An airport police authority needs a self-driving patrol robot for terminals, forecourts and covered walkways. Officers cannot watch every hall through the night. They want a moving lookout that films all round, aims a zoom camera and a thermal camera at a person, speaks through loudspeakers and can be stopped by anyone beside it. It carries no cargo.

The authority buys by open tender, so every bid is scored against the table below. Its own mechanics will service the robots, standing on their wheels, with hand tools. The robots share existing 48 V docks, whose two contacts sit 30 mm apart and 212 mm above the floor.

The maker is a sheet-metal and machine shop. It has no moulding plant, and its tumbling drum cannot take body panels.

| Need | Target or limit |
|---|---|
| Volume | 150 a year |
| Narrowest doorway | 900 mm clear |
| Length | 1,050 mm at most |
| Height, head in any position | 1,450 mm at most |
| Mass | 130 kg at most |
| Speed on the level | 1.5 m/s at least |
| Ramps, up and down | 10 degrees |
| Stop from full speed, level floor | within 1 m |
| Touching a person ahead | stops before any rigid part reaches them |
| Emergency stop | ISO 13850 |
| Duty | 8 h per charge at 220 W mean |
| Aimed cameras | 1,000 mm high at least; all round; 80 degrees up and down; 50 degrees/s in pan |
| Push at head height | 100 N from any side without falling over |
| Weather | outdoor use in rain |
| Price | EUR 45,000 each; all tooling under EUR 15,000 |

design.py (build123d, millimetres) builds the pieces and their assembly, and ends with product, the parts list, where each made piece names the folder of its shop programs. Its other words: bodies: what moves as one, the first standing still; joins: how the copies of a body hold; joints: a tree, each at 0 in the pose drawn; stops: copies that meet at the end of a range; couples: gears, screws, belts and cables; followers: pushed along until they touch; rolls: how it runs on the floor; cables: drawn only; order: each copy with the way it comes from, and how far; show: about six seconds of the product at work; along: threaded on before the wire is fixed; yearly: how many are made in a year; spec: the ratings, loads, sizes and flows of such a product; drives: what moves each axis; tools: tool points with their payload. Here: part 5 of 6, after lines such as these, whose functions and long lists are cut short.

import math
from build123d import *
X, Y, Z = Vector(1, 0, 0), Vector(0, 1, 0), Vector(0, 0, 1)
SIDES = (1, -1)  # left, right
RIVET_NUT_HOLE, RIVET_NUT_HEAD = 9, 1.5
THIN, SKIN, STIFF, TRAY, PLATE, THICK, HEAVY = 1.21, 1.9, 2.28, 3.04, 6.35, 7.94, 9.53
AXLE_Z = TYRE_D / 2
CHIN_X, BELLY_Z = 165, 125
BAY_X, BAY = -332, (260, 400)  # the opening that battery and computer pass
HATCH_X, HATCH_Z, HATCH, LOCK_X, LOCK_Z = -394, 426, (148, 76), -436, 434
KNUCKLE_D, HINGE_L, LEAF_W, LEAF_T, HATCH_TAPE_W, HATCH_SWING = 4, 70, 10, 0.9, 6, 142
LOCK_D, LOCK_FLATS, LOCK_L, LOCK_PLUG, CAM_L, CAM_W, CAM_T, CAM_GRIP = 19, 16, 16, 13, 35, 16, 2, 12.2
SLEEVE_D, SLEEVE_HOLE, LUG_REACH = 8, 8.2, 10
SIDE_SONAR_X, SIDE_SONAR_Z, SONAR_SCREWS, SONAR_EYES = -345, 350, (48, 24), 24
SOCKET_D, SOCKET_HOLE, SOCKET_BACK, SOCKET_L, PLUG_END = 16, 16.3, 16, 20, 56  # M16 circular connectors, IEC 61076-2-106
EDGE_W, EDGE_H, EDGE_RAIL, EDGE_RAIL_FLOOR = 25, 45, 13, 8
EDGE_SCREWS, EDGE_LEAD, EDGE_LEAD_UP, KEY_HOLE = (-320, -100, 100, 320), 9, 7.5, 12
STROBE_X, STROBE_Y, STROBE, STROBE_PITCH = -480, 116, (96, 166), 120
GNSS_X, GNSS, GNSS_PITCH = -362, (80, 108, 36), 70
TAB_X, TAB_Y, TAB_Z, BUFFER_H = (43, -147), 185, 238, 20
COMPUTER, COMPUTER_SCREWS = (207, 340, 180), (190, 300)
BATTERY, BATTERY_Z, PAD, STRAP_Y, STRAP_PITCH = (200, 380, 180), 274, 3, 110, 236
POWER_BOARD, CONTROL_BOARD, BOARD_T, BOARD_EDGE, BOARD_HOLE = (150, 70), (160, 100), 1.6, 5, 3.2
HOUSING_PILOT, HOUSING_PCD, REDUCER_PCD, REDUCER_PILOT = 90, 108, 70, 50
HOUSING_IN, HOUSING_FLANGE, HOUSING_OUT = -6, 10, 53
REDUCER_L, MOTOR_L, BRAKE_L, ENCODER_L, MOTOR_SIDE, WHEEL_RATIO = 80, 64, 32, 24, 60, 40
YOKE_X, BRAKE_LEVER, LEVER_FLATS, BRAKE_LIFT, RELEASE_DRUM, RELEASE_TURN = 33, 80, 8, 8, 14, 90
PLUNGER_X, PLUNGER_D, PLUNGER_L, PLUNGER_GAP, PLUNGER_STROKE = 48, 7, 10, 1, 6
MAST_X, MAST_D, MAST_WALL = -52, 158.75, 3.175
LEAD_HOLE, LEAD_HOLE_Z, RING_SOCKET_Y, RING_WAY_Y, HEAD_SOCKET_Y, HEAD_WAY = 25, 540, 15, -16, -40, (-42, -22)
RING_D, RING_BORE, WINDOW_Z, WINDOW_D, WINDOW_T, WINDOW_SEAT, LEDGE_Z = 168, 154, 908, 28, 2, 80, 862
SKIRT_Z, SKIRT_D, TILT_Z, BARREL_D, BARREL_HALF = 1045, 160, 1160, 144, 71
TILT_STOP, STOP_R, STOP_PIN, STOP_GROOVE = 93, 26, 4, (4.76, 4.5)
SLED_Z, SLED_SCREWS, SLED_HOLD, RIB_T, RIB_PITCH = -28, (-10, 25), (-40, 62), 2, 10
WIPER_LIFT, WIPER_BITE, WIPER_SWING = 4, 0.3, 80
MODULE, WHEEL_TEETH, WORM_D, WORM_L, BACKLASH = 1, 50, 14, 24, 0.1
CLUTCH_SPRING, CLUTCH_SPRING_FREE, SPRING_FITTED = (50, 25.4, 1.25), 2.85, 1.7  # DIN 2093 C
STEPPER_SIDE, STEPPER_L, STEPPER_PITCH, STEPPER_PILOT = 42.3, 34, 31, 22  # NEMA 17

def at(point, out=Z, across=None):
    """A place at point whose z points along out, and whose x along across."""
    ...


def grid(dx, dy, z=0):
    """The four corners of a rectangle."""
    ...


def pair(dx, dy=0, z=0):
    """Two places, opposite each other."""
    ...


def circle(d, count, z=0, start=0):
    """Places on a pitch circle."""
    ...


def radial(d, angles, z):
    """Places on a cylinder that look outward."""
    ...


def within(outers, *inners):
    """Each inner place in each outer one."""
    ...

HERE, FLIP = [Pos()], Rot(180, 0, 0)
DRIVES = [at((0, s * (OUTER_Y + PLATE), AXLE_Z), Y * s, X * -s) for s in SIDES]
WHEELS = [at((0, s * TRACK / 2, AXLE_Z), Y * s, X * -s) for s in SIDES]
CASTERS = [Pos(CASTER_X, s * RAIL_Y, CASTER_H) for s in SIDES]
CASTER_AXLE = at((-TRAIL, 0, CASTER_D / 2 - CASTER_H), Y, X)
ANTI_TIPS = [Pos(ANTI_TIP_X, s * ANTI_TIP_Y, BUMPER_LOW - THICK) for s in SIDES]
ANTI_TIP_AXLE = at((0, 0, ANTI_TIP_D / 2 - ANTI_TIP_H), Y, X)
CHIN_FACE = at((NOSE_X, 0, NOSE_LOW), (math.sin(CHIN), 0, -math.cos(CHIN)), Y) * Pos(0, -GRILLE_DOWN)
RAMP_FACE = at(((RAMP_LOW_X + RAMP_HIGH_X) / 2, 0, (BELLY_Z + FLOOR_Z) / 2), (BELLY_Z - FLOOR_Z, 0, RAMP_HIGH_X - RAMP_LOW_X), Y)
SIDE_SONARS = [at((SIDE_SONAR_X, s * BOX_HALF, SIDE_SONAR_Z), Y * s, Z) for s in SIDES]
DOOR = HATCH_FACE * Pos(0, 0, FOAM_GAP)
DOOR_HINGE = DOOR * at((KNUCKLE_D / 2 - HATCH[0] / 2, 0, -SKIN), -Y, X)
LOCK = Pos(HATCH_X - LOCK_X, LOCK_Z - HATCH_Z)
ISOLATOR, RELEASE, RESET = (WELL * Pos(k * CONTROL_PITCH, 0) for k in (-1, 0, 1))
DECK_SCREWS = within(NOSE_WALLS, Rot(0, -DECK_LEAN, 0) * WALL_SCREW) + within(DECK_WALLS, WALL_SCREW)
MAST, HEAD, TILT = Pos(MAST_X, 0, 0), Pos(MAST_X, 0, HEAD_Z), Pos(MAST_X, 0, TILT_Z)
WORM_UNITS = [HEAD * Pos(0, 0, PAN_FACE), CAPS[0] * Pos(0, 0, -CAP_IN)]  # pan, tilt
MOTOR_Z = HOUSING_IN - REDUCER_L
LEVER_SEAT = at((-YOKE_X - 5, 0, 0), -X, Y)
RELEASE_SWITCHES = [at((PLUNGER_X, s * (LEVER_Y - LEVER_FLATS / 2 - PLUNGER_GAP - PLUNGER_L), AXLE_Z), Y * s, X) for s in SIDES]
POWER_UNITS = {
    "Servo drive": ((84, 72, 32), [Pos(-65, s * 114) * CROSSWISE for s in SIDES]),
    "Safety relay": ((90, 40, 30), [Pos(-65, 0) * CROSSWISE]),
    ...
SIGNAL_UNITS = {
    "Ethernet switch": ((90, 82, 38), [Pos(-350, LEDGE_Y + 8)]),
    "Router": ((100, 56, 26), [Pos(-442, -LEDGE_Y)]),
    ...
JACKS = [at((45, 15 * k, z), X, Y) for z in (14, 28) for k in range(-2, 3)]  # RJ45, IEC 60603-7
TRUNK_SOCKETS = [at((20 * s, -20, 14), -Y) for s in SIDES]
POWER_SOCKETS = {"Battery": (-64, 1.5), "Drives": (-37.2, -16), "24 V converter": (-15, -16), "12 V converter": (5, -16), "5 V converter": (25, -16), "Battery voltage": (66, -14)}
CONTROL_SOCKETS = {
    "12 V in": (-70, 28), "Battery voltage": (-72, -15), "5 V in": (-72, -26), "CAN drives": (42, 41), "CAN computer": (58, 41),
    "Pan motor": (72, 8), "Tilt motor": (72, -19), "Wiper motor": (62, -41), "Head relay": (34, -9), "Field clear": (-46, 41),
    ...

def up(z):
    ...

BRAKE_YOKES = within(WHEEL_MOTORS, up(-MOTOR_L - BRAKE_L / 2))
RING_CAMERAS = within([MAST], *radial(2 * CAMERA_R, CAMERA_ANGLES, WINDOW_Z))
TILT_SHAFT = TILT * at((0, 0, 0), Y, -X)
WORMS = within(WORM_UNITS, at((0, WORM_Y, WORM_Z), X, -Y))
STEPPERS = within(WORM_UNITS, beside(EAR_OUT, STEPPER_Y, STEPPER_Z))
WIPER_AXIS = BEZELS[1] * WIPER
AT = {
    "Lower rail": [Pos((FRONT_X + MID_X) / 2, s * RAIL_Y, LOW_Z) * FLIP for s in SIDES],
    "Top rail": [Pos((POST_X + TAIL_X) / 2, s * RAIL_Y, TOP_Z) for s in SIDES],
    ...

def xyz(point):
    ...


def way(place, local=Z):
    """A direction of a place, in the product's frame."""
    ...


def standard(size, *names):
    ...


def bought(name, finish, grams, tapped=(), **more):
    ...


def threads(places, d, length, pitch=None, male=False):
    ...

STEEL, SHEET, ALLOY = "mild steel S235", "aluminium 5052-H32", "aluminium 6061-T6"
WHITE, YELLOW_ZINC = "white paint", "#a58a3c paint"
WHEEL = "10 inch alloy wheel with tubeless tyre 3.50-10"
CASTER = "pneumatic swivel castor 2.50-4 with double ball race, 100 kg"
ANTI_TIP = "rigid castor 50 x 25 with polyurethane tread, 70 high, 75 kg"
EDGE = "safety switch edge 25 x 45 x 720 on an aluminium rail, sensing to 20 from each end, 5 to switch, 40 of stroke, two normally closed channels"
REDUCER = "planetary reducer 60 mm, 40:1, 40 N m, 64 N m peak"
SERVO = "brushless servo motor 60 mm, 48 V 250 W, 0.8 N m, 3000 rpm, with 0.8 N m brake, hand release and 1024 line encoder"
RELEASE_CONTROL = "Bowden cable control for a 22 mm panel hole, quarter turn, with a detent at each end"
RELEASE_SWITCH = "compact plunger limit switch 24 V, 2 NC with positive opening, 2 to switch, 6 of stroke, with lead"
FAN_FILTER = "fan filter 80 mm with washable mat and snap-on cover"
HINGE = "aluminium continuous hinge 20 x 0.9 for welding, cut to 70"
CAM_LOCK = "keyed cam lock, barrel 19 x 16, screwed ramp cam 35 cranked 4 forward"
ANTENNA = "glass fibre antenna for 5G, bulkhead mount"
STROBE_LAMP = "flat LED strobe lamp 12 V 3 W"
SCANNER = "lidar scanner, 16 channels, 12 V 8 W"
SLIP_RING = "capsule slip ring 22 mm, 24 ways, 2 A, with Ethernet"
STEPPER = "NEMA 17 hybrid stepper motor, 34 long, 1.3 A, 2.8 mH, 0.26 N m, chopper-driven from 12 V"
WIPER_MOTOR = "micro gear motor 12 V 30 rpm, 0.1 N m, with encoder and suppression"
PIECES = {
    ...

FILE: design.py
    "Keel clinch nut": {"bought": "CLINCH M4"},
    "Lap clinch nut": {"bought": "CLINCH M4"},
    "Post clinch nut": {"bought": "CLINCH M4"},
    "Ledge clinch nut": {"bought": "CLINCH M3"},
    "Standoff": {"bought": "STANDOFF M3x10"},
    "Rivet nut": bought("steel rivet nut M6 x 15.5 with a flat head", "zinc steel", 4.3, threads([up(RIVET_NUT_HEAD)], 6, 14 + RIVET_NUT_HEAD)),
    "Panel nut": bought("panel nut M22 x 1.5", "nickel", 8, threads([up(5)], 22, 5, 1.5)),
    "Headlamp nut": bought("panel nut M48 x 1.5", "nickel", 30, threads([up(5)], 48, 5, 1.5)),
    "Antenna nut": bought("panel nut M16 x 1", "nickel", 6, threads([up(4)], 16, 4, 1)),
    "Whip nut": bought("panel nut 1/4-36", "nickel", 0.6, threads([up(2.5)], 6.35, 2.5, 0.7)),
    "Hub washer": bought("shaft end washer 10.5 x 35 x 4", "zinc steel", 27),
    "Shade spacer": bought("aluminium spacer 4.3 x 9 x 4", "aluminium", 0.5),
    "Hub key": bought("parallel key DIN 6885 A 8 x 7 x 28", "steel", 11.6),
    "Gear key": bought("parallel key DIN 6885 A 4 x 4 x 14", "steel", 1.6),
    "Pod key": bought("parallel key DIN 6885 A 4 x 4 x 10", "steel", 1.1),
    "Clutch spring": bought(f"disc spring DIN 2093 C 50 x 25.4 x 1.25, free height {CLUTCH_SPRING_FREE}, drawn pressed to {SPRING_FITTED}, 1530 N", "blackened spring steel", 14.3, material="spring steel"),
    "Mesh eccentric": bought("eccentric guide wheel bush for M4, diameter 7, throw 0.5, hexagon head", "stainless steel", 2, material="stainless steel 303"),
    "Lidar dowel": {"bought": "ISO2338 4x10"},
    "Head dowel": {"bought": "ISO2338 4x12"},
    "Mast dowel": {"bought": "ISO2338 6x16"},
    "Block dowel": {"bought": "ISO2338 3x10"},
    "Tilt stop pin": {"bought": "ISO2338 4x14"},
    "Axle bearing inner ring": {"bought": "BEARING 6005"},
    "Axle bearing outer ring": {"bought": "BEARING 6005"},
    "Worm bearing inner ring": bought("flanged ball bearing F626-2RS, 6 x 19 x 6", "steel", 2.5, material="bearing steel"),
    "Worm bearing outer ring": bought("flanged ball bearing F626-2RS, 6 x 19 x 6", "steel", 6.5, material="bearing steel"),
    "Pan bearing inner ring": bought("ball bearing 6908-2RS, 40 x 62 x 12", "steel", 40, material="bearing steel"),
    "Pan bearing outer ring": bought("ball bearing 6908-2RS, 40 x 62 x 12", "steel", 72, material="bearing steel"),
    "Tilt bearing inner ring": bought("ball bearing 6905-2RS, 25 x 42 x 9", "steel", 15, material="bearing steel"),
    "Tilt bearing outer ring": bought("ball bearing 6905-2RS, 25 x 42 x 9", "steel", 27, material="bearing steel"),
    "Axle seal": bought("rotary shaft seal 30 x 47 x 7, type A, nbr", "black rubber", 15, material="rubber"),
    "Pan seal": bought("rotary shaft seal 45 x 62 x 8, type A, nbr", "black rubber", 24, material="rubber"),
    "Tilt seal": bought("rotary shaft seal 25 x 40 x 7, type A, nbr", "black rubber", 12, material="rubber"),
    "Housing circlip": bought("bore circlip DIN 472 47 x 1.75, groove 49.5 x 1.85", "blackened spring steel", 6, material="spring steel", flexible=True),
    "Pan bore circlip": bought("bore circlip DIN 472 62 x 2, groove 65 x 2.15", "blackened spring steel", 11, material="spring steel", flexible=True),
    "Axle circlip": bought("shaft circlip DIN 471 25 x 1.2, groove 23.9 x 1.3", "blackened spring steel", 1.8, material="spring steel", flexible=True),
    "Gear circlip": bought("shaft circlip DIN 471 25 x 1.2, groove 23.9 x 1.3", "blackened spring steel", 1.8, material="spring steel", flexible=True),
    "Spindle circlip": bought("shaft circlip DIN 471 40 x 1.75, groove 37.5 x 1.85", "blackened spring steel", 6, material="spring steel", flexible=True),
    "Worm nut": {"bought": "ISO4035 M6x0.75"},
    "Mast O-ring": {"bought": "ORING 146x7"},
    "Grommet": bought("push-in rubber grommet 5 x 12 x 4", "black rubber", 1, material="rubber EPDM"),
    "Harness grommet": bought("push-in rubber grommet 20 x 25 x 4.6", "black rubber", 2.5, material="rubber EPDM"),
    "Carrier grommet": bought("push-in rubber grommet 20 x 25 x 2.3", "black rubber", 2, material="rubber EPDM"),
    "Rubber buffer": bought("rubber buffer mount 20 x 20 M6, stud 18 mm and tapped hole", "black rubber", 19, threads(HERE, 6, 18, male=True) + threads([up(BUFFER_H)], 6, 6)),
    "Safety edge": bought(EDGE, "black rubber", 313, material="rubber EPDM"),
    "Edge rail": bought(EDGE, "aluminium", 470, threads([Pos(x, 0) * FLIP for x in EDGE_SCREWS], 5, EDGE_RAIL_FLOOR), material="aluminium 6063-T6"),
    "Rail plug": bought("tube plug 31.75 x 31.75", "black plastic", 5, material="LDPE"),
    "Anti-tip fork": bought(ANTI_TIP, "zinc steel", 192, material=STEEL),
    "Anti-tip wheel": bought(ANTI_TIP, "dark grey rubber", 55, material="rubber"),
    "Frame leaf": bought(HINGE, WHITE, 3, material=SHEET),
    "Door leaf": bought(HINGE, WHITE, 2, material=SHEET),
    "Lock barrel": bought(CAM_LOCK, "chrome", 17.6, threads(HERE, LOCK_D, LOCK_L, 1, male=True)),
    "Lock plug": bought(CAM_LOCK, "chrome", 13, threads([up(-LOCK_L - CAM_T) * FLIP], 5, 9)),
    "Lock cam": bought(CAM_LOCK, "zinc steel", 8),
    "Lock nut": bought("panel nut M19 x 1", "zinc steel", 3.2, threads([up(3)], LOCK_D, 3, 1)),
    "Wheel": bought(WHEEL, "aluminium", 1900, material="aluminium A356", inside="black paint"),
    "Tyre": bought(WHEEL, "black rubber", 2500, material="rubber"),
    "Wheel cap": bought("wheel centre cap 56", "chrome", 15, material="ABS"),
    "Caster top": bought(CASTER, YELLOW_ZINC, 600, material=STEEL),
    "Caster fork": bought(CASTER, YELLOW_ZINC, 900, material=STEEL),
    "Caster rim": bought(CASTER, YELLOW_ZINC, 700, material=STEEL),
    "Caster tyre": bought(CASTER, "black rubber", 600, material="rubber"),
    "Reducer case": bought(REDUCER, "aluminium", 700, threads(circle(REDUCER_PCD, 4, HOUSING_IN, 45), 5, 10) + threads(within(circle(REDUCER_PCD, 4, MOTOR_Z, 45), FLIP), 4, 12)),
    "Reducer output": bought(REDUCER, "steel", 320),
    "Reducer input": bought(REDUCER, "steel", 90),
    "Drive motor stator": bought(SERVO, "black paint", 680),
    "Drive motor rotor": bought(SERVO, "steel", 340),
    "Drive motor brake": bought(SERVO, "black paint", 400),
    "Brake yoke": bought(SERVO, "zinc steel", 22, threads([LEVER_SEAT], 5, 8)),
    "Brake lever": bought("hand release lever M5 for a motor brake", "zinc steel", 20, threads(HERE, 5, 7, male=True)),
    "Release case": bought(RELEASE_CONTROL, "black paint", 45, threads(HERE, 22, 12, 1.5, male=True)),
    "Release handle": bought(RELEASE_CONTROL, "#e0c020 paint", 25),
    "Release switch": bought(RELEASE_SWITCH, "black plastic", 50),
    "Release plunger": bought(RELEASE_SWITCH, "stainless steel", 6),
    "Drive motor encoder": bought(SERVO, "black plastic", 80),
    "Servo drive": bought("servo drive 48 V 15 A, CANopen, with brake output, safe torque off, safely limited speed and safe direction", "black paint", 300),
    "Inertial unit": bought("inertial measurement unit 5 V 0.5 W, CAN", "#c0281e paint", 40),
    "Computer converter": bought("DC converter 48 V to 24 V 15 A", "aluminium", 300),
    "Sensor converter": bought("DC converter 48 V to 12 V 10 A", "aluminium", 280),
    "Logic converter": bought("DC converter 48 V to 5 V 3 A", "aluminium", 70),
    "Contactor": bought("DC contactor 60 V 50 A, coil 24 V 3 W with suppressor, mirror contact", "black plastic", 180),
    "Precharge relay": bought("precharge relay 60 V with 47 ohm resistor, coil 24 V", "black plastic", 50),
    "Head relay": bought("force-guided relay module 6 A, 2 NO in series and 1 NC, coil 24 V 0.5 W with suppressor", "#e0c020 plastic", 50),
    "Breakout box": bought("passive distribution box, two M16 sockets to plugged tails", "black plastic", 160),
    "Bulkhead socket": bought("circular connector M16, 24 pins, keyed, panel, rear mount, 3 A", "nickel", 18, threads([up(SOCKET_L)], SOCKET_D, SOCKET_L, 0.75, male=True)),
    "Socket nut": bought("panel nut M16 x 0.75", "nickel", 3, threads([up(3)], SOCKET_D, 3, 0.75)),
    "Cable plug": bought("circular cable plug M16, 24 pins, keyed, straight, 3 A", "nickel", 30, threads([up(SOCKET_L)], SOCKET_D, 6, 0.75)),
    "Ethernet switch": bought("Ethernet switch, 10 ports with passive PoE, 12 V 6 W", "dark grey paint", 340),
    "Router": bought("5G router with satellite receiver and antenna sockets, 12 V 8 W", "dark grey paint", 240),
    "Amplifier": bought("audio amplifier 12 V 2 x 5 W", "black paint", 60),
    "Safety relay": bought("configurable safety relay 24 V 2 W, two channels, monitored manual reset, instant and delayed contacts, contactor feedback", "#e0c020 plastic", 150),
    "Battery": bought("LiFePO4 battery pack 48 V 50 Ah, case 200 x 380 x 180, with protection board, thermistor and 40 A fuse", "#27466e paint", 24000),
    "Computer": bought("passively cooled box computer with graphics module, 24 V 110 W", "dark grey paint", 7000, threads(within(grid(*COMPUTER_SCREWS), FLIP), 4, 10), material="aluminium"),
    "Isolator switch": bought("battery isolator switch 60 V 50 A", "#c0281e plastic", 70, threads(HERE, 22, 12, 1.5, male=True)),
    "Stop button": bought("emergency stop button 22 mm with round contact body, twist release, 2 NC", "#c0281e plastic", 50, threads(HERE, 22, 14, 1.5, male=True)),
    "Reset button": bought("push button 22 mm, flush, 1 NO", "#1d2f9a plastic", 25, threads(HERE, 22, 12, 1.5, male=True)),
    "Status lamp": bought("LED signal lamp 22 mm, 12 V 0.3 W", "#e3dc9a plastic", 25, threads(HERE, 22, 18, 1.5, male=True)),
    "Headlamp": bought("LED headlamp 58 mm, 12 V 3 W", "chrome", 90, threads(HERE, 48, 22, 1.5, male=True)),
    "Ultrasonic sensor": bought("ultrasonic ranging module 5 V 0.1 W, sealed", "white plastic", 40, threads(grid(*SONAR_SCREWS), 3, 8)),
    "Front ultrasonic sensor": bought("ultrasonic ranging module 5 V 0.1 W, sealed, with flange, field 120 by 60 degrees, range 2.5 m", "white plastic", 45),
    "Rear ultrasonic sensor": bought("ultrasonic ranging module 5 V 0.1 W, sealed, CAN", "white plastic", 40, threads(grid(*SONAR_SCREWS), 3, 8)),
    "Speaker": bought("weatherproof loudspeaker 66 x 66 x 33, 4 ohm, 5 W", "black paint", 130),
    "Fan": bought("axial fan 80 x 80 x 25 with finger guard, 12 V 2 W", "black plastic", 80),
    "Filter base": bought(FAN_FILTER, "black plastic", 8, material="ABS"),
    "Filter mat": bought(FAN_FILTER, "black foam", 1, material="foam"),
    "Filter cover": bought(FAN_FILTER, "black plastic", 6, material="ABS"),
    "Antenna base": bought(ANTENNA, "chrome", 110, threads(HERE, 16, 16, 1, male=True)),
    "Antenna rod": bought(ANTENNA, "white plastic", 130, material="glass fibre"),
    "Whip antenna": bought("whip antenna 2.4 GHz, SMA bulkhead", "black plastic", 15, threads(HERE, 6.35, 10, 0.7, male=True)),
    "Satellite antenna": bought("satellite navigation antenna in a flat radome", "white plastic", 180, threads(within(pair(0, GNSS_PITCH), FLIP), 4, 8)),
    "Strobe base": bought(STROBE_LAMP, "chrome", 140, threads(within(pair(0, STROBE_PITCH), FLIP), 4, 8)),
    "Red strobe lens": bought(STROBE_LAMP, "#b3141c plastic", 80, material="PC"),
    "Blue strobe lens": bought(STROBE_LAMP, "#1d2f9a plastic", 80, material="PC"),
    "Lidar base": bought(SCANNER, "dark grey paint", 280, threads([FLIP], 6.35, 10, 1.27)),
    "Lidar window": bought(SCANNER, "#0c1c26 plastic", 370),
    "Lidar top": bought(SCANNER, "black paint", 200),
    "Lidar screw": bought("socket cap screw 1/4-20 x 1/2", "stainless steel", 5.5, threads(HERE, 6.35, 12.7, 1.27, male=True)),
    "Ring camera": bought("network camera module 1080p with 110 degree lens, 12 V 2 W", "black plastic", 35),
    "Ring window": bought("glass window 28 x 2", "dark grey glass", 3, material="glass"),
    "Window ring": bought("self-adhesive rubber ring 20 x 28 x 0.5", "black rubber", 0.2, material="rubber EPDM"),
    "Infrared lamp": bought("infrared LED lamp with black filter and resistor, 0.5 W, four in series on 12 V", "black plastic", 12),
    "Microphone": bought("electret microphone 4 x 1.5", "black plastic", 0.1),
    "Zoom camera": bought("network zoom camera block 1080p, 12 V 5 W", "black paint", 290, threads([Pos(x, 0, SLED_Z) * FLIP for x in SLED_SCREWS], 3, 6)),
    "Thermal camera": bought("radiometric thermal camera core with 15 mm lens, 12 V 2 W", "black paint", 210, threads([Pos(x, 0, SLED_Z) * FLIP for x in SLED_SCREWS], 3, 6)),
    "Glass window": bought("glass window 52 x 4", "clear", 21, material="glass"),
    "Germanium window": bought("germanium window 52 x 2", "dark grey glass", 23, material="germanium"),
    "Slip ring stator": bought(SLIP_RING, "black plastic", 22),
    "Slip ring rotor": bought(SLIP_RING, "black plastic", 12),
    "Stepper": bought(STEPPER, "black paint", 165, threads(grid(STEPPER_PITCH, STEPPER_PITCH), 3, 4.5)),
    "Stepper rotor": bought(STEPPER, "steel", 55),
    "Worm pulley": bought("flanged GT2 timing pulley, 32 teeth, bore 5, long hub", "aluminium", 9, threads(radial(13, [0], 8), 3, 4)),
    "Motor pulley": bought("flanged GT2 timing pulley, 16 teeth, bore 5, long hub", "aluminium", 4, threads(radial(13, [0], 8), 3, 4)),
    "Belt": bought("timing belt GT2, 6 wide, endless, 128 long, 64 teeth", "black rubber", 1, material="rubber", flexible=True),
    "Home switch": bought("inductive proximity switch M5, 1.5 mm range, 12 V, NPN", "stainless steel", 4, threads([up(26)], 5, 26, 0.5, male=True)),
    "Wiper motor": bought(WIPER_MOTOR, "steel", 12, threads(pair(9), 1.6, 3)),
    "Wiper shaft": bought(WIPER_MOTOR, "steel", 1.5),
    "Charge diode": bought("ideal diode module 60 V 20 A with fuse", "aluminium", 60),
    "Deck gasket": bought("self-adhesive closed-cell EPDM foam tape 6 x 5", "dark grey foam", 8, material="foam"),
    "Seam gasket": bought("self-adhesive closed-cell EPDM foam tape 9 x 4, ASTM D1056 2A1", "dark grey foam", 3, material="foam"),
    "Hatch gasket": bought("self-adhesive closed-cell EPDM foam tape 6 x 3", "dark grey foam", 1, material="foam"),
    "Belly gasket": bought("self-adhesive closed-cell EPDM foam tape 6 x 2", "dark grey foam", 0.6, material="foam"),
    "Arch seal": bought("rubber edge seal for 2 mm sheet", "black rubber", 16, material="rubber EPDM"),
    "Mast sealant": bought("neutral silicone sealant", "white plastic", 4, material="silicone"),
    "Edge trim": bought("rubber edge trim for 2 mm sheet", "black rubber", 29, material="rubber EPDM"),
    "Wheel lock washer": bought("wedge locking washer pair M10", "zinc steel", 2),
    "Caster lock washer": bought("wedge locking washer pair M8", "zinc steel", 1.3),
    "Mast lock washer": bought("wedge locking washer pair M8", "zinc steel", 1.3),
    "Head lock washer": bought("wedge locking washer pair M6, wide", "stainless steel", 1.6),
    "Wiper blade": bought("wiper rubber with a 0.7 mm lip, cut to 44", "black rubber", 0.4, material="rubber EPDM"),
    "Wiper stop pin": {"bought": "ISO2338 3x16"},
    "Wiper O-ring": {"bought": "ORING 3x0.7"},
    "Shade pad": bought("self-adhesive rubber strip 10 x 6, cut to 150", "light grey rubber", 10, material="rubber EPDM"),
    **standard("ISO4762 M6x20", "Bumper screw", "Mast foot screw", "Head screw"),
    **standard("ISO4762 M5x45", "Reducer screw"),
    **standard("ISO4762 M4x16", "Motor screw", "Base screw"),
    **standard("ISO4762 M4x12", "Block screw"),
    **standard("ISO4762 M4x14", "Spindle screw", "Eccentric screw"),
    **standard("ISO4762 M6x16", "Housing screw"),
    **standard("ISO4762 M8x16", "Caster screw"),
    **standard("ISO4762 M8x20", "Mast screw"),
    **standard("ISO4762 M10x20", "Wheel bolt"),
    **standard("ISO4762 M3x10", "Pod screw"),
    **standard("ISO4762 M2x16", "Ring camera screw"),
    **standard("ISO4762 M1.6x8", "Wiper screw"),
    **standard("ISO7380 M10x20", "Hub screw"),
    **standard("ISO7380 M5x10", "Edge screw"),
    **standard("ISO7380 M6x20", "Shell screw", "Belly screw"),
    **standard("ISO7380 M8x10", "Anti-tip screw"),
    **standard("ISO7380 M6x10", "Tray screw"),
    **standard("ISO7380 M5x8", "Cam screw"),
    **standard("ISO4017 M6x8", "Buffer screw"),
    **standard("ISO7380 M6x8", "Strap screw", "Floor screw"),
    **standard("ISO7380 M4x8", "Deck screw", "Lap screw", "Post screw", "Carrier screw"),
    **standard("ISO7380 M4x10", "Fitting screw"),
    **standard("ISO7380 M4x12", "Computer screw", "Shade screw"),
    **standard("ISO7380 M4x16", "Keel screw"),
    **standard("ISO7380 M4x25", "Switch screw"),
    **standard("ISO7380 M4x35", "Fan screw"),
    **standard("ISO7380 M3x6", "Board screw", "Stepper screw"),
    **standard("ISO7380 M3x8", "Power unit screw", "Signal unit screw", "Camera screw", "Sensor screw", "Slip ring screw", "Seat screw"),
    **standard("ISO7380 M3x12", "Speaker screw"),
    **standard("ISO10642 M4x25", "Contact screw"),
    **standard("ISO10642 M4x12", "Ring screw", "Cap screw"),
    **standard("ISO10642 M4x16", "Flange screw"),
    **standard("ISO10642 M3x14", "Bezel screw", "Back screw"),
    **standard("ISO10642 M3x10", "Plate screw"),
    **standard("ISO10642 M3x25", "Sled screw"),
    **standard("ISO4026 M3x4", "Worm set screw", "Motor set screw"),
    **standard("ISO4026 M2x4", "Wiper set screw"),
}


# ---------------------------------------------------------------- bodies, joins and order


def every(*names):
    return [f"{name}-{k + 1}" for name in names for k in range(len(AT[name]))]


def share(k, *names, of=2):
    """The copies that belong to the k-th of several like units."""
    return [copy for name in names for n, copy in enumerate(every(name)) if n * of // len(AT[name]) == k]


def rings(name, n):
    return [f"{name} inner ring-{n}", f"{name} outer ring-{n}"]


def joined(how, these, those):
    """Pairs in turn; one copy in those serves for all."""
    return [[a, b, how] for a, b in zip(these, those * len(these))]


def numbered(name, *numbers):
    return [f"{name}-{n}" for n in numbers]


def hinge(name, on, place, **more):
    return {"name": name, "type": "hinge", "on": on, "moves": name, "at": xyz(place), "axis": xyz(way(place)), **more}


def put(copies, direction=None, travel=60):
    copies = [copies] if isinstance(copies, str) else copies
    return {"put": copies, **({"from": list(direction), "travel": travel} if direction else {})}


def put_along(copies, *moves):
    return {"put": [copies] if isinstance(copies, str) else copies, "path": [xyz(move) for move in moves]}


def group(name, *steps):
    return {"group": name, "steps": list(steps)}


HANDS, AXES = ("left", "right"), ("pan", "tilt")
CLUTCH = ("Gear key", "Clutch hub", "Worm wheel", "Clutch disc", "Clutch spring", "Gear circlip")

BODIES = {"frame": []}
for k, hand in enumerate(HANDS):
    BODIES[f"{hand} wheel"] = share(k, "Stub axle", "Axle bearing inner ring", "Axle circlip", "Reducer output", "Hub key", "Wheel hub", "Hub washer", "Hub lock washer", "Hub screw", "Wheel", "Tyre", "Wheel lock washer", "Wheel bolt", "Wheel cap")
    BODIES[f"{hand} rotor"] = share(k, "Drive motor rotor", "Reducer input")
    BODIES[f"{hand} caster swivel"] = share(k, "Caster fork")
    BODIES[f"{hand} caster wheel"] = share(k, "Caster rim", "Caster tyre")
    BODIES[f"{hand} anti-tip wheel"] = share(k, "Anti-tip wheel")
    BODIES[f"{hand} brake lever"] = share(k, "Brake yoke", "Brake lever")
    BODIES[f"{hand} release plunger"] = share(k, "Release plunger")
for k, axis in enumerate(AXES):
    BODIES[f"{axis} worm"] = share(k, "Worm", "Worm bearing inner ring", "Worm nut", "Worm pulley", "Worm set screw")
    BODIES[f"{axis} rotor"] = share(k, "Stepper rotor", "Motor pulley", "Motor set screw")
BODIES["pan"] = [
    *every("Head housing", "Pan spindle", "Spindle screw", "Pan bearing inner ring", "Spindle circlip", "Slip ring rotor", "Tilt cap", "Cap screw", "Tilt seal", "Tilt bearing outer ring"),
    *share(0, *CLUTCH),
    *share(1, "Worm block", "Block dowel", "Block screw", "Mesh eccentric", "Eccentric screw", "Worm bearing outer ring", "Motor plate", "Plate screw", "Stepper", "Stepper screw", "Belt", "Home switch", "Home switch nut"),
]
BODIES["tilt"] = [
    *every("Tilt shaft", "Tilt bearing inner ring", "Gear spacer", "Pod key", "Pod flange", "Flange screw", "Tilt stop pin", "Pod screw", "Pod patch", "Pod body", "Pod bezel", "Bezel screw", "Pod back", "Back screw"),
    *every("Germanium window", "Glass window", "Thermal face", "Camera face", "Camera sled", "Sled screw", "Thermal camera", "Zoom camera", "Camera screw"),
    *every("Left sunshade", "Right sunshade", "Shade spacer", "Shade screw", "Shade pad", "Wiper motor", "Wiper screw", "Wiper stop pin", "Wiper O-ring"),
    *share(1, *CLUTCH),
]
BODIES["wiper"] = every("Wiper shaft", "Wiper arm", "Wiper blade", "Wiper set screw")
BODIES["hatch"] = every("Hatch", "Door leaf", "Lock barrel", "Lock nut")
BODIES["lock"] = every("Lock plug", "Lock cam", "Cam screw")
BODIES["brake release"] = every("Release handle")

# The pan is endless. The tilt works over 90 degrees each way. Both home on the edge of their vane, at 0, and never run against a stop.
# The wiper's far end is counted by the controller.
JOINTS = [
    hinge("pan", "frame", HEAD), hinge("tilt", "pan", TILT_SHAFT, range=[-TILT_STOP, TILT_STOP]), hinge("wiper", "tilt", WIPER_AXIS, range=[-WIPER_SWING, 0]),
    hinge("hatch", "frame", DOOR_HINGE, range=[0, HATCH_SWING], after={"lock": -90}, holds_by="hand"),
    hinge("lock", "hatch", DOOR * LOCK, range=[-90, 0], holds_by=every("Lock plug", "Lock barrel")),
    hinge("brake release", "frame", RELEASE, range=[0, RELEASE_TURN], holds_by=every("Release handle", "Release case")),
]
STOPS = [
    {"joint": "wiper", "at": 0, "between": ["Wiper arm-1", "Wiper stop pin-1"]},
    *[{"joint": "tilt", "at": s * TILT_STOP, "between": ["Tilt stop pin-1", "Tilt cap-1"]} for s in SIDES],
    {"joint": "hatch", "at": HATCH_SWING, "between": ["Hatch-1", "Left side-1"]},
]
COUPLES, FOLLOWERS, MOTORS = [], [], []
for k, hand in enumerate(HANDS):
    axle = at(WHEELS[k].position, Y)
    JOINTS += [hinge(f"{hand} wheel", "frame", axle), hinge(f"{hand} rotor", "frame", at(AT["Drive motor rotor"][k].position, Y))]
    JOINTS += [hinge(f"{hand} caster swivel", "frame", CASTERS[k]), hinge(f"{hand} caster wheel", f"{hand} caster swivel", CASTERS[k] * CASTER_AXLE)]
    COUPLES.append({"follows": f"{hand} rotor", "drive": f"{hand} wheel", "ratio": WHEEL_RATIO, "between": share(k, "Reducer input", "Reducer output"), "unit": True})
    JOINTS += [hinge(f"{hand} anti-tip wheel", "frame", ANTI_TIPS[k] * ANTI_TIP_AXLE), hinge(f"{hand} brake lever", "frame", BRAKE_YOKES[k] * at((0, 0, 0), -Y), range=[0, BRAKE_LIFT])]
    # One Bowden cable draws both levers together: its sheath bears on the left one, its wire ends in the right one.
    COUPLES.append({"follows": f"{hand} brake lever", "drive": "brake release", "ratio": BRAKE_LIFT / RELEASE_TURN, "cable": True})
    # Each lever opens its switch at 3.6 degrees, within its free play, and presses it 5.8 in at full lift.
    JOINTS.append(hinge(f"{hand} release plunger", "frame", RELEASE_SWITCHES[k] * FLIP, type="slide", range=[0, PLUNGER_STROKE]))
    STOPS += [{"joint": f"{hand} release plunger", "at": end, "between": share(k, "Release plunger", "Release switch")} for end in (0, PLUNGER_STROKE)]
    FOLLOWERS.append({"joint": f"{hand} release plunger", "between": share(k, "Release plunger", "Brake lever"), "toward": -1})
    # The brakes slow the robot at 2.4 m/s2 and peak torque at 3.8. From 3.4 it nods 16 degrees onto the anti-tip wheels, which hold it up to 5.9.
    MOTORS.append({"joint": f"{hand} wheel", "by": share(k, "Drive motor stator", "Drive motor rotor"), "rated": 30, "peak": 50, "speed": 450, "brake": True})
for k, (axis, on, speed) in enumerate((("pan", "frame", 60), ("tilt", "pan", 30))):
    JOINTS += [hinge(f"{axis} worm", on, WORMS[k]), hinge(f"{axis} rotor", on, STEPPERS[k])]
    COUPLES.append({"follows": f"{axis} worm", "drive": axis, "ratio": WHEEL_TEETH, "between": share(k, "Worm", "Worm wheel")})
    COUPLES.append({"follows": f"{axis} rotor", "drive": f"{axis} worm", "between": share(k, "Motor pulley", "Worm pulley"), "belt": f"Belt-{k + 1}"})
    # The stepper's torque falls with speed: the pan has its rated torque up to 48 degrees a second
    MOTORS.append({"joint": axis, "by": share(k, "Stepper", "Stepper rotor"), "rated": 3, "peak": 5, "speed": speed})
MOTORS.append({"joint": "wiper", "by": every("Wiper motor", "Wiper shaft"), "rated": 0.1, "peak": 0.15, "speed": 180})

JOINS = [
    *joined("weld", numbered("Cross member", 5, 6), ["Mast plate-1"]),
    *joined("weld", every("Caster rail"), ["Battery tray-1"]),
    *joined("weld", every("Buffer tab"), numbered("Post", 1, 3, 2, 4)),
    *joined("weld", every("Tray tab"), every("Lower rail")),
    ["Fan plate-1", "Cross member-5", "weld"],
    ["Switch bracket-1", "Cross member-2", "weld"],
    *joined("press", every("Rail plug"), every("Lower rail")),  # the plugs grip by ribs that are drawn smooth
    *joined("crimp", every("Rivet nut"), numbered("Cross member", 2, 2, 1, 1) + numbered("Lower rail", 1, 2, 1, 2) + every("Top rail") + numbered("Cross member", 6, 6, 7, 7)),
    *joined("press", every("Strap clinch nut"), ["Battery tray-1"]),
    *joined("weld", every("Bumper arm", "Bumper web", "Anti-tip plate"), ["Bumper bar-1"]),
    *joined("weld", every("Bumper arm", "Anti-tip plate"), every("Bumper web")),
    ["Bumper cable bush-1", "Bumper bar-1", "press"],
    *joined("press", every("Standoff", "Ledge clinch nut", "Sensor clinch nut"), ["Hood-1"]),
    *joined("press", every("Axle seal", "Pan seal", "Tilt seal"), every("Bearing housing", "Pan base", "Tilt cap")),  # sold 0.3 oversize, drawn as fitted
    *joined("press", every("Wheel cap"), every("Wheel")),  # it clips in by spring fingers
    # The shell's seams are TIG stitch welds, dressed flush; the sealer between the stitches and in open corners is not drawn
    *joined("weld", every("Left side", "Right side", "Rear panel", "Lidar pedestal", "Nose bracket", "Deck bracket", "Deck bulkhead", "Seam post"), ["Hood-1"]),
    *joined("weld", every("Left side", "Right side"), ["Rear panel-1"]),
    *joined("weld", every("Seam rib"), every("Deck front", "Deck lid")),  # TIG stitches in a jig, on the side away from the seam, clear of the mast's hole and the stop button's nut
    *joined("weld", every("Left side", "Isolator bracket", "Frame leaf"), ["Hatch frame-1"]),
    ["Door leaf-1", "Hatch-1", "weld"],
    *joined("weld", every("Keel front", "Tail pan"), ["Keel-1"]),
    *joined("press", every("Lap clinch nut"), ["Tail pan-1"]),
    *joined("snap", every("Filter cover"), every("Filter base")),
    *joined("press", every("Deck clinch nut"), every("Nose bracket", "Deck bracket")),

    *joined("press", every("Post clinch nut"), ["Lidar pedestal-1"]),
    *joined("press", every("Keel clinch nut"), ["Keel-1"]),
    *joined("glue", every("Vent filter", "Battery pad", "Deck gasket", "Seam gasket", "Hatch gasket", "Chin filter"), every("Left side", "Battery tray", "Hood", "Deck bulkhead", "Hatch frame", "Hood")),  # self-adhesive
    *joined("glue", every("Shade pad", "Pod patch", "Strap liner"), every("Pod body", "Pod body", "Battery strap")),  # self-adhesive
    *joined("glue", every("Battery stop"), ["Battery tray-1"]),
    *joined("glue", every("Belly gasket"), ["Belly pan-1"]),
    ["Grille rim-1", "Hood-1", "glue"],
    *joined("glue", every("Deck front", "Collar tube"), ["Mast sealant-1"]),
    *joined("glue", every("Antenna rod"), every("Antenna base")),  # as sold
    *joined("weld", every("Mast flange", "Collar top"), ["Collar tube-1"]),
    ["Mast foot-1", "Mast tube-1", "weld"],
    *joined("weld", every("Post flange", "Lidar seat"), ["Lidar post-1"]),
    *joined("press", every("Lidar dowel"), ["Lidar plate-1"]),
    *joined("press", every("Mast dowel"), ["Mast plate-1"]),
    *joined("press", every("Head dowel"), ["Head plate-1"]),
    *joined("press", every("Block dowel"), ["Pan base-1", "Tilt cap-1"]),
    *joined("press", every("Tilt stop pin"), every("Pod flange")),
    ["Lidar cap-1", "Lidar top-1", "glue"],
    *joined("glue", every("Ring window", "Infrared lamp", "Microphone"), ["Camera ring-1"]),  # bedded in silicone
    *joined("glue", every("Window ring"), every("Ring window")),
    ["Slip ring rotor-1", "Pan spindle-1", "glue"],  # a dab of silicone drives it and lets it align
    *joined("glue", every("Germanium window", "Glass window", "Thermal face", "Camera face"), every("Pod bezel")),
    ["Wiper stop pin-1", "Pod bezel-2", "press"],
    ["Wiper blade-1", "Wiper arm-1", "glue"],
]
for k in range(2):
    JOINS += joined("weld", numbered("Cross member", 1, 2, 3) + share(k, "Post", "Axle plate"), share(k, "Lower rail"))
    JOINS += joined("weld", numbered("Cross member", 5, 6, 7) + share(k, "Post", "Tail post"), share(k, "Top rail"))
    JOINS += joined("weld", ["Cross member-4", f"Post-{2 * k + 2}", *share(k, "Tail post", "Caster plate")], share(k, "Caster rail"))
    JOINS += joined("weld", share(k, "Post"), share(k, "Axle plate"))


def frame_steps():
    sides = [
        group(
            f"{hand} side frame",
            put(share(k, "Lower rail")), put(share(k, "Post"), Z), put(share(k, "Caster rail"), -X), put(share(k, "Tail post"), Z), put(share(k, "Top rail"), Z),
            put(share(k, "Axle plate"), Y * SIDES[k]), put(share(k, "Caster plate"), -Z), put(numbered("Buffer tab", k + 1, k + 3) + numbered("Tray tab", k + 1, k + 3), Y * -SIDES[k]),
        )
        for k, hand in enumerate(HANDS)
    ]
    nuts = every("Rivet nut")
    return [
        *sides, put("@left side frame"), put(every("Cross member"), -Y), put("@right side frame", -Y, 100),
        put("Mast plate-1", -Z), put("Fan plate-1", X), put("Switch bracket-1", Z), put("Battery tray-1", Z), put(every("Strap clinch nut"), -Z, 20),
        put(nuts[:4] + nuts[8:], Z, 30), put(nuts[4:8], -Z, 30), put(share(0, "Rail plug"), X), put(share(1, "Rail plug"), -X), put(every("Mast dowel"), Z),
    ]


def drive_steps(k):
    out, name = way(DRIVES[k]), f"{HANDS[k]} drive"
    mine = lambda *names: share(k, *names)
    return [
        group(
            name,
            put(mine("Bearing housing")), put(rings("Axle bearing", 2 * k + 1), out), put(mine("Bearing spacer"), out), put(rings("Axle bearing", 2 * k + 2), out),
            put(mine("Housing circlip"), out), put(mine("Axle seal"), out), put(mine("Stub axle"), out, 90), put(mine("Axle circlip"), -out),
            put(mine("Reducer case", "Reducer output", "Reducer input"), -out), put(mine("Reducer screw"), out, 80),
            put(mine("Drive motor stator", "Drive motor rotor", "Drive motor brake", "Brake yoke", "Drive motor encoder"), -out), put(mine("Motor screw"), -out, 140),
        ),
        put(f"@{name}", out, 260), put(mine("Housing screw"), out, 90),
    ]


def wheel_steps(k):
    out = way(DRIVES[k])
    return [put(share(k, "Hub key"), way(DRIVES[k], X), 20), *[put(share(k, *names), out, 100) for names in (["Wheel hub"], ["Hub washer"], ["Hub lock washer"], ["Hub screw"], ["Wheel", "Tyre"], ["Wheel lock washer"], ["Wheel bolt"], ["Wheel cap"])]]


def chassis_steps():
    return [
        group(
            "bumper",
            put("Bumper bar-1"), put(every("Bumper arm"), -X), put(every("Bumper web"), -Z), put(every("Anti-tip plate"), -Z), put("Bumper cable bush-1", X),
            put(every("Edge rail", "Safety edge"), X), put(every("Edge screw"), -X), *[put(share(k, "Anti-tip fork", "Anti-tip wheel"), -Z) for k in range(2)], put(every("Anti-tip screw"), -Z, 20),
        ),
        put("@bumper", X, 150), put(every("Bumper screw"), Z),
        *drive_steps(0), *drive_steps(1), put(every("Brake lever"), X, 30),
        *[put(share(k, "Release switch", "Release plunger"), Z) for k in range(2)], put(every("Switch screw"), Z), put(every("Switch nut"), -Z, 20),
        put(every("Rubber buffer"), Z, 40), put("Computer tray-1", X, 480), put(every("Buffer screw"), Z, 30),
        put("Fan-3", -X), put(share(2, "Fan screw", of=3), X), put(share(2, "Fan nut", of=3), -X),
        group("collar", put("Mast flange-1"), put("Collar tube-1", Z), put("Collar top-1", Z)),
        put("@collar", Z), put(every("Mast lock washer"), Z, 180), put(every("Mast screw"), Z, 180), *one_by_one("Harness grommet"),
    ]


def shell_steps():
    chin, hatch_open = way(CHIN_FACE), {"aside": dict.fromkeys(BODIES["hatch"] + BODIES["lock"], [HATCH[0], 40, 0])}
    brackets = [group(f"bracket {n}", put(copy), put(f"Deck clinch nut-{n}", -way(DECK_SCREWS[n - 1]), 30)) for n, copy in enumerate(every("Nose bracket", "Deck bracket"), 1)]
    sonars = [step for k, place in enumerate(SIDE_SONARS) for step in (put_along(f"Ultrasonic sensor-{k + 1}", way(place) * -120, Z * -260), put(share(k, "Sensor screw", of=6), way(place), 20))]
    return [
        *brackets,
        group("pedestal", put("Lidar pedestal-1"), put(every("Post clinch nut"), -Z, 130)),
        group("left side", put("Hatch frame-1"), put("Isolator bracket-1", -Y), put("Left side-1", Y), put(every("Frame leaf", "Door leaf"), Y), put("Hatch-1", Y)),
        group(
            "shell",
            put("Hood-1"), put(every("Standoff", "Ledge clinch nut"), -Z), put(every("Sensor clinch nut"), -X),
            put_along("@left side", (-40, 0, -40), Y * 200), put_along("Right side-1", (-40, 0, -40), Y * -200), put_along("Rear panel-1", (-10, 0, -10), X * -100), put("@pedestal", Z, 130),
            *[put(f"@{bracket['group']}", Z) for bracket in brackets], put(every("Seam post"), Z), put("Deck bulkhead-1", Z, 90),
            put("Deck gasket-1", Z, 90), put("Seam gasket-1", Z, 90), {"put": ["Edge trim-1"], "in_place": "wound"},  # pushed on from the roll
            put(every("Lock barrel", "Lock plug"), Y), put_along("Lock nut-1", Y * -18, Z * -200), put_along("Lock cam-1", Y * -4.5, X * 10, Z * -200), put_along("Cam screw-1", Y * -9, Z * -200),
            put("Vent filter-1", -Y), put("Chin filter-1", -chin), put(every("Headlamp"), X), put(every("Headlamp nut"), -X),
            *sonars, put(every("Front ultrasonic sensor"), X), put(share(2, "Sensor screw", of=3), X, 20), put_along("Bulkhead socket-1", Z * -150, X * -100, Z * -300), put("Socket nut-1", Z),
            put("Grille-1", chin), put("Grille rim-1", chin), put(every("Speaker"), -chin), put(every("Speaker screw"), chin), put(every("Speaker nut"), -chin, 15),
        ),
        put("@shell", Z, 540), put(every("Shell screw"), Z), {"put": every("Arch seal"), "in_place": "wound"},  # pushed on from the roll
        *[put(every(*names), Y, 100) | hatch_open for names in (("Isolator switch", "Reset button"), ("Release case", "Release handle"), ("Hatch gasket",))], put(numbered("Panel nut", 1, 4, 5), -Y),
        put_along(every("Rear ultrasonic sensor"), X * 70, Z * 280), put(share(1, "Sensor screw", of=3), -X, 20),
    ]


def electric_steps():
    """With the shell on. Computer, battery, power tray, belly pan and filters go in, and come out, while the robot stands on its wheels."""
    ramp = way(RAMP_FACE)
    return [
        group(
            "contacts",
            put("Contact block-1"), put(every("Contact sleeve"), -X), put(every("Charge contact"), -X), put(every("Contact screw"), -X),
            *[put(every(name), X) for name in ("Contact washer", "Charge lug", "Contact spring washer", "Contact nut")],
        ),
        group(
            "tail",
            put("Keel-1"), put(every("Keel clinch nut"), X, 80), put("Keel front-1", X), put("Tail pan-1", Z), put(every("Lap clinch nut"), -ramp), put("@contacts", -X), put(every("Keel screw"), -X),
            put(numbered("Fan", 1, 2), -ramp), put(every("Filter base"), ramp), put(every("Fan screw")[:4], ramp), put(every("Fan nut")[:4], -ramp),
        ),
        put("@tail", -Z, 160), put(every("Floor screw"), -Z),
        *[put(share(k, "Caster top", "Caster fork", "Caster rim", "Caster tyre"), -Z) for k in range(2)], put(every("Caster lock washer"), -Z, 20), put(every("Caster screw"), -Z, 20),
        *wheel_steps(0), *wheel_steps(1),
        put(every("Battery pad", "Battery stop"), Z, 280), put_along("Computer-1", Z * 20, X * (BAY_X - MAST_X), Z * 280), put(every("Computer screw"), -Z, 150),
        group("power tray", put("Power tray-1"), put(every(*POWER_UNITS), Z), put(every("Power unit screw"), Z)),
        put("@power tray", -Z, 100), put(every("Tray screw"), -Z),
        group("belly", put("Belly pan-1"), put(every("Belly gasket"), Z)),
        put_along("@belly", Z * (2 - BELLY_Z), X * 560), put(every("Belly screw"), -Z), put(every("Lap screw"), ramp, 15),
        put(every("Filter mat"), ramp, 30), put(every("Filter cover"), ramp, 30),
        put(every(*SIGNAL_UNITS, "Power board", "Controller board"), Z), put(every("Signal unit screw", "Board screw"), Z),
        *[group(f"{hand} strap", put(share(k, "Battery strap")), put(share(k, "Strap liner"), -Z, 200)) for k, hand in enumerate(HANDS)],
        put("Battery-1", Z, 280), put("@left strap", Z, 280), put("@right strap", Z, 280), put(every("Strap screw"), Z, 280),
    ]


def deck_steps():
    return [
        group("deck front", put("Deck front-1"), put("Seam rib-1", -Z, 90), put(every("Status lamp", "Stop button"), Z), put(numbered("Panel nut", 2, 3), -Z, 90)),
        group(
            "deck lid",
            put("Deck lid-1"), put("Seam rib-2", -Z, 90), put(every("Strobe pad", "Radome pad"), Z),
            put(["Strobe base-1", "Red strobe lens-1"], Z), put(["Strobe base-2", "Blue strobe lens-1"], Z), put(every("Satellite antenna", "Whip antenna"), Z),
            *[put(share(k, "Antenna base", "Antenna rod"), Z) for k in range(2)], put("Antenna bar-1", -Z, 90), put(every("Fitting screw", "Antenna nut", "Whip nut"), -Z, 90),
        ),
        put("@deck front", Z, 150), put("@deck lid", Z, 150),
        *[put(copy, way(place), 20) for copy, place in zip(every("Deck screw"), DECK_SCREWS)],
        {"put": ["Mast sealant-1"], "in_place": "poured"},
    ]


def one_by_one(*names, travel=20):
    """Copies that each come in along their own axis."""
    return [put(copy, way(place), travel) for name in names for copy, place in zip(every(name), AT[name])]


def mast_steps():
    """Ring, lidar and head are each plugged in just above their seats; the slack of the lead then lies in the tube."""
    cameras = [step for k, place in enumerate(RING_CAMERAS) for step in (put(f"Ring camera-{k + 1}", way(place)), put(share(k, "Ring camera screw", of=4), way(place)))]
    return [
        put("Mast O-ring-1", Z),
        group("mast", put("Mast foot-1"), put("Mast tube-1", Z)),
        put("@mast", Z), put(every("Mast foot screw"), Z, 240),
        group("ring cameras", put("Camera carrier-1"), put("Carrier grommet-1", Z, 100), put("Bulkhead socket-2", Z, 100), put("Socket nut-2", -Z), *cameras),
        group("camera ring", put("Camera ring-1"), put("@ring cameras", Z, 150), put(every("Carrier screw"), Z, 150), *one_by_one("Ring window", "Window ring", "Infrared lamp", "Microphone"), put("Cable plug-2", -Z)),
        put("@camera ring", Z), *one_by_one("Ring screw"),
        group("scanner", put("Lidar plate-1"), put(every("Lidar dowel"), Z), put(every("Lidar base", "Lidar window", "Lidar top"), Z), put("Lidar screw-1", -Z), put("Lidar cap-1", Z)),
        group(
            "lidar",
            put("Post flange-1"), put("Lidar post-1", Z), put("Lidar seat-1", Z), put("Grommet-1", -X), put("@scanner", Z),
            *[put_along(copy, Z * -12, way(place, X) * 40) for copy, place in zip(every("Seat screw"), AT["Seat screw"])],
        ),
        put("Cable plug-1", Z), put("@lidar", Z, 80), put(every("Post screw"), Z),
    ]


def worm_steps(k):
    unit, along = WORM_UNITS[k], way(WORMS[k])
    mine = lambda *names: share(k, *names)
    return [
        group(
            f"{AXES[k]} drive",
            put(mine("Worm block")), put(mine("Worm"), along), put(rings("Worm bearing", 2 * k + 1), along), put(rings("Worm bearing", 2 * k + 2), -along),
            put(f"Worm nut-{2 * k + 1}", along), put(f"Worm nut-{2 * k + 2}", -along), put(mine("Motor plate"), along), put(mine("Plate screw"), along),
            put(mine("Stepper", "Stepper rotor"), -along, 100), put(mine("Stepper screw"), along), put(mine("Worm pulley", "Motor pulley"), along),
            put(mine("Worm set screw"), -way(unit, Y)), put(mine("Motor set screw"), way(unit, Y)),
            {"put": mine("Belt"), "in_place": "wound"},  # an endless belt, slipped over the flanges with the motor slack
            put(mine("Home switch"), along), put(mine("Home switch nut"), along),
        ),
    ]


def pod_steps(k):
    hand, out = HANDS[k], Y * SIDES[k]
    camera, window, face, shade = (("Thermal camera-1", "Germanium window-1", "Thermal face-1", "Left sunshade-1"), ("Zoom camera-1", "Glass window-1", "Camera face-1", "Right sunshade-1"))[k]
    mine = lambda *names: share(k, *names)
    wiper_motor = [put(every("Wiper motor", "Wiper shaft"), -X, 220), put(every("Wiper screw", "Wiper stop pin", "Wiper O-ring"), X)] * k
    wiper = [group("wiper", put("Wiper arm-1"), put("Wiper blade-1", -X))] * k
    return [
        group(f"{hand} sled", put(mine("Camera sled")), put(camera, Z), put(mine("Camera screw"), -Z)),
        *wiper,
        group(
            f"{hand} pod",
            put(mine("Pod flange")), put(mine("Tilt stop pin"), -out), put(mine("Pod body"), out), put(mine("Flange screw"), -out), put(mine("Pod bezel"), X), put(mine("Bezel screw"), X), *wiper_motor,
            put(window, X), put(face, X), *[put("@wiper", X), *one_by_one("Wiper set screw", travel=10)] * k,
        ),
    ]


def head_steps():
    # An eccentric sets each mesh, and takes up its backlash again once it is run in. Mesh and clutch are packed with synthetic worm gear grease.
    # An arbor press holds each clutch spring down while its circlip goes in. Each belt is set in the motor plate's slots.
    # The pods' leads are drawn through the shaft before the right cap goes on, and plugged in through the pods' open backs.
    # The faces between post, ring, head, caps and pods are laid in a film of sealant that is not drawn
    return [
        *worm_steps(0), *worm_steps(1), *pod_steps(0), *pod_steps(1),
        group("pan base", put("Pan base-1"), put(rings("Pan bearing", 1), Z), put(rings("Pan bearing", 2), Z), put("Pan bore circlip-1", Z), put("Pan seal-1", Z)),
        *[group(f"{hand} cap", put(f"Tilt cap-{k + 1}"), put(rings("Tilt bearing", k + 1), Y * -SIDES[k]), put(f"Tilt seal-{k + 1}", Y * SIDES[k])) for k, hand in enumerate(HANDS)],
        group("head plate", put("Head plate-1"), put(every("Head dowel"), Z), put("Bulkhead socket-3", Z), put("Socket nut-3", -Z)),
        group(
            "tilt cartridge",
            put("Tilt shaft-1"), put("Gear key-2", -X), *[put(copy, Y, 80) for copy in (*share(1, "Clutch hub", "Worm wheel", "Clutch disc", "Clutch spring"), "Gear spacer-1", "Gear circlip-2")],
            put("@left cap", Y), put("@tilt drive", Z, 90),
            put(share(1, "Block dowel", "Mesh eccentric"), -Y, 100), put(share(1, "Block screw", "Eccentric screw"), -Y, 100),
        ),
        group(
            "head",
            put("Head housing-1"), put("Pan spindle-1", -Z), put(every("Spindle screw"), -Z, 90), put("@pan base", -Z, 90), put("Spindle circlip-1", -Z),
            put("Clutch spring-1", -Z), put_along("Gear key-1", X * 6, Z * -50), *[put(copy, -Z) for copy in share(0, "Clutch disc", "Worm wheel", "Clutch hub", "Gear circlip")],
            put_along("@pan drive", Y * 2.4, Z * -50), put(share(0, "Block dowel", "Mesh eccentric"), -Z, 100), put(share(0, "Block screw", "Eccentric screw"), -Z, 100),
            put("@head plate", -Z), put(every("Base screw"), -Z), put(every("Slip ring stator", "Slip ring rotor"), -Z, 80), put(every("Slip ring screw"), -Z),
            put("@tilt cartridge", Y, 200), put("@right cap", -Y), *one_by_one("Cap screw"), put(every("Pod key"), -X, 90),
            put("@left pod", Y), put("@right pod", -Y), *one_by_one("Pod screw", travel=110),
            put("@left sled", -X, 200), put("@right sled", -X, 200), put(every("Sled screw"), -Z), put(every("Pod back"), -X), put(every("Back screw"), -X), put(every("Shade pad"), Z),
            *one_by_one("Pod patch", "Shade spacer"), put_along("Left sunshade-1", (0, 50, 100)), put_along("Right sunshade-1", (0, -50, 100)), *one_by_one("Shade screw"), put("Cable plug-3", -Z),
        ),
        # With the pan turned 45 degrees each way, a straight driver reaches the head's screws two by two.
        put("@head", Z, 80), *[put_along(share(k, name), Z * 24, X * 60 * s) for name in ("Head lock washer", "Head screw") for k, s in enumerate(SIDES)],
    ]


# ---------------------------------------------------------------- harness
#
# Rail           Source                                             Feeds
# 48 V, 40 A     battery with its own fuse, through the isolator    power board; the keel contacts charge it through a fused diode, so they are dead to touch
# 48 V, 25 A     power board F1, through precharge and contactor    both servo drives (12 A each at peak torque, 2.5 mm2)
# 24 V, 15 A     computer converter, power board F2                 computer, safety relay, coils of contactor, precharge and head relay
# 12 V, 10 A     sensor converter, power board F3                   controller board, switch, router, amplifier; lidar and cameras by passive PoE from the switch
# 12 V, 3 A      controller board, through the head relay           drivers of pan, tilt and wiper
# 5 V, 3 A       logic converter, power board F4                    ultrasonic sensors and inertial unit, through the controller board
#
# Load                      Driver or input                                           Cable
# wheel motors (2)          servo drives, 15 A, enabled by the safety relay           "motor phases", "drive safety"
# wheel brakes (2)          drives' brake outputs, in series with relay contacts      "drive safety", "brake"; by hand, "brake release"
# wheel encoders (2)        encoder inputs of the drives                              "encoder"
# pan motor, 1.3 A          controller board A1                                       "pan motor", "head trunk"
# tilt motor, 1.3 A         controller board A2                                       "tilt motor", "head trunk", "slip ring"
# wiper motor and encoder   controller board's bridge, and its encoder input          "wiper", "head trunk", "slip ring"
# home switches (2)         controller board inputs                                   "pan home", "tilt home", "head trunk", "slip ring"
# stop button, safety edge  safety relay, two channels each                           "stop button", "safety edge", "reset"
# brake release switches    safety relay, both in series in each of two channels      "release switch"
# field clear, 2 channels   safety relay, from computer and from controller board     "field clear"
# contactor, precharge      safety relay, which watches the mirror contact            "contactor coil", "precharge coil"
# head relay                safety relay, which watches its NC contact                "head relay coil", "head supply"
# ultrasonic sensors (6)    controller board inputs; the rear two on CAN              "ultrasonic", "CAN"
# inertial unit, battery    CAN, with the drives and the computer                     "CAN"
# lidar, ring cameras (4)   Ethernet switch                                           "lidar"; "ring camera", "ring trunk"
# zoom and thermal cameras  Ethernet switch                                           "zoom camera", "thermal camera", "head trunk", "slip ring"
# fans (3), lamps, strobes  controller board Q1 to Q6                                 "fan", "headlamp", "strobe", "infrared lamps", "status lamp"
# speakers (2), microphone  amplifier; audio input of the first ring camera           "speaker", "microphone"
#
# Stop button or safety edge: the relay at once takes the drives' torque off and opens both brake circuits, so the spring brakes take the
# motion's energy, and it drops the head relay, so pan, tilt and wiper are dead. It drops the contactor a second later, at rest.
# After the stop button only the reset button starts it, through the precharge.
# While the edge alone is pressed, the relay lets the drives creep backwards and nothing else.
# While either brake is lifted by hand, its switch holds the relay in the same stop as the button, and the reset is refused.
# The edge's stroke is good for 0.1 m/s, ramps included, and the drives' safely limited speed holds them to that; in reverse the limit always holds.
# Forwards the relay lifts it only while both "field clear" channels pulse: the computer's for the lidar, and the controller board's for the
# front ultrasonic sensors. Each pulse follows a fresh, free reading; a channel that stands high or low for 0.1 s brings the limit back.
# The lidar watches the way above 530; the ultrasonic sensors watch it below, over both tyres from 160 ahead of them.
# The leads are tied to the frame tubes and to one another, clear of the ways of battery and computer.
# Ties, small plug shells and the slack that lets the power tray down are not drawn

BLACK, RED, GREY, BLUE, ORANGE, VIOLET, YELLOW = (f"{colour} plastic" for colour in ("black", "red", "grey", "blue", "orange", "#6a3d9a", "yellow"))
CABLE_BEND = 3.4  # radius in diameters
BOWDEN_R, BOWDEN_WAY = 40, [(-414, 248, 335), (-200, 185, 335), (110, 185, 335), (BRAKE_LEVER, 150, AXLE_Z)]


def point_of(name, x=0, y=0, z=0, k=0):
    return (AT[name][k] * Pos(x, y, z)).position


def unit_socket(name, x, k=0, y=0):
    return point_of(name, x, y, (POWER_UNITS | SIGNAL_UNITS)[name][0][2] + 4, k)


def jack(k):
    return (AT["Ethernet switch"][0] * JACKS[k] * up(-14)).position


def trunk_socket(k):
    return (AT["Breakout box"][0] * TRUNK_SOCKETS[k]).position


def lever_eye(k):
    return point_of("Brake yoke", -BRAKE_LEVER, k=k)


def power_socket(label, x=0, y=0):
    return point_of("Power board", POWER_SOCKETS[label][0] + x, POWER_SOCKETS[label][1] + y, BOARD_T)


def control_socket(label, x=0, y=0):
    return point_of("Controller board", CONTROL_SOCKETS[label][0] + x, CONTROL_SOCKETS[label][1] + y, BOARD_T)


def in_mast(x, y, z):
    return MAST_X + x, y, z


def in_head(x, y, z):
    return MAST_X + x, y, TILT_Z + z


def ring_socket(x, y, z=WINDOW_Z):
    """From above into the back of the camera ring's socket."""
    return [in_mast(x, RING_SOCKET_Y + y, height) for height in (z, LEDGE_Z + STIFF + SOCKET_BACK)]


def head_socket(angle, z):
    """A solder cup on the back of the head's socket."""
    return (HEAD * Pos(0, HEAD_SOCKET_Y) * radial(15, [angle], z)[0]).position


def mast_slack(y):
    """Down the mast with 200 to spare, so that a plug can be drawn out at the top."""
    return [in_mast(x, y, z) for x, z in ((0, 780), (65, 780), (65, 730), (-65, 730), (-65, 680), (0, 680), (0, LEAD_HOLE_Z))]


def lid_loop(start, z, x, y):
    """Down from a fitting and round a loop over the battery, which lets the lid be lifted and stood on its right edge."""
    return [start, (start.X, start.Y, z), (x, start.Y, z), (x, y, z)]


def cable(d, finish, *route, r=None):
    """Straight runs between corners, joined by bends. A body's name in the route holds for the corners that follow it."""
    body, corners = "frame", []
    for item in route:
        if isinstance(item, str):
            body = item
        else:
            corners.append((body, Vector(item)))
    runs = [(b - a).normalized() for (_, a), (_, b) in zip(corners, corners[1:])]
    through = [(*corners[0], runs[0])]
    for (body, corner), before, after in zip(corners[1:], runs, runs[1:]):
        setback = (r or CABLE_BEND * d) * math.tan(math.radians(before.get_angle(after)) / 2)
        through += [(body, corner - before * setback, before), (body, corner + after * setback, after)]
    through.append((*corners[-1], runs[-1]))
    return {"d": d, "finish": finish, "through": [[body, xyz(point), xyz(run)] for body, point, run in through]}


CABLES = [
    cable(6, RED, point_of("Battery", 60, 27, BATTERY[2] + 12), (-272, 27, 495), (-205, 27, 495), (-205, 175, 495), (-205, 175, 426), (-205, 221, 426), point_of("Isolator switch", -10, 0, -22)),  # battery plus
    cable(6, RED, point_of("Isolator switch", 0, -10, -22), (-360, 221, 385), (-445, 221, 385), (-445, 155, 385), (-445, 155, 570), (-495, 155, 570), (-495, -230, 570), (-326, -230, 570), power_socket("Battery", 0, 7.2)),  # battery plus, switched
    cable(6, BLACK, point_of("Battery", 60, -27, BATTERY[2] + 12), (-272, -27, 495), (-225, -27, 495), (-225, -27, 570), (-180, -27, 570), (-180, -238, 570), (-326, -238, 570), power_socket("Battery")),  # battery minus
    cable(4, RED, point_of("Charge lug", LUG_REACH, 0, 10), (-474, 15, 222), (-474, 15, 268), (-285, 15, 268), (-285, -246, 268), (-285, -246, 318), (-455, -246, 318), (-455, -170, 318), (-455, -170, 552), (-528, -190, 552), unit_socket("Charge diode", 10)),  # charge lead
    cable(4, RED, unit_socket("Charge diode", -10), (-528, -210, 562), (-215, -210, 562), (-215, 12, 562), (-215, 12, 490), (-272, 12, 490), point_of("Battery", 60, 12, BATTERY[2] + 12)),  # charge lead
    cable(4, BLACK, point_of("Charge lug", LUG_REACH, 0, 10, 1), (-474, -15, 222), (-474, -15, 268), (-300, -15, 268), (-300, -15, 240), (-300, -235, 240), (-200, -235, 240), (-200, -235, 440), (-200, -185, 440), (-200, -185, 490), (-200, -12, 490), (-272, -12, 490), point_of("Battery", 60, -12, BATTERY[2] + 12)),  # charge lead
    cable(6, RED, power_socket("Drives", 7.2), (-292, -255, 555), (-225, -255, 555), (-225, -190, 555), (-225, -190, 450), (-180, -190, 450), (-180, -190, 250), (-180, 0, 250), (-56, 0, 250), unit_socket("Contactor", 0)),  # drive supply
    cable(6, RED, unit_socket("Contactor", 14), (-56, 14, 215), (-56, 114, 215), (-117, 114, 215), unit_socket("Servo drive", 0)),  # drive supply, switched
    cable(6, RED, unit_socket("Contactor", -14), (-56, -14, 215), (-56, -114, 215), (-117, -114, 215), unit_socket("Servo drive", 0, 1)),  # drive supply, switched
    cable(5, BLACK, power_socket("Drives"), (-299, -255, 550), (-299, -195, 550), (-299, -195, 445), (-175, -195, 445), (-175, -195, 250), (-175, -144, 250), (-117, -144, 250), unit_socket("Servo drive", -30, 1)),  # drive return
    cable(4, BLACK, unit_socket("Servo drive", -22, 1), (-117, -136, 250), (-117, 136, 250), unit_socket("Servo drive", 22)),  # drive return
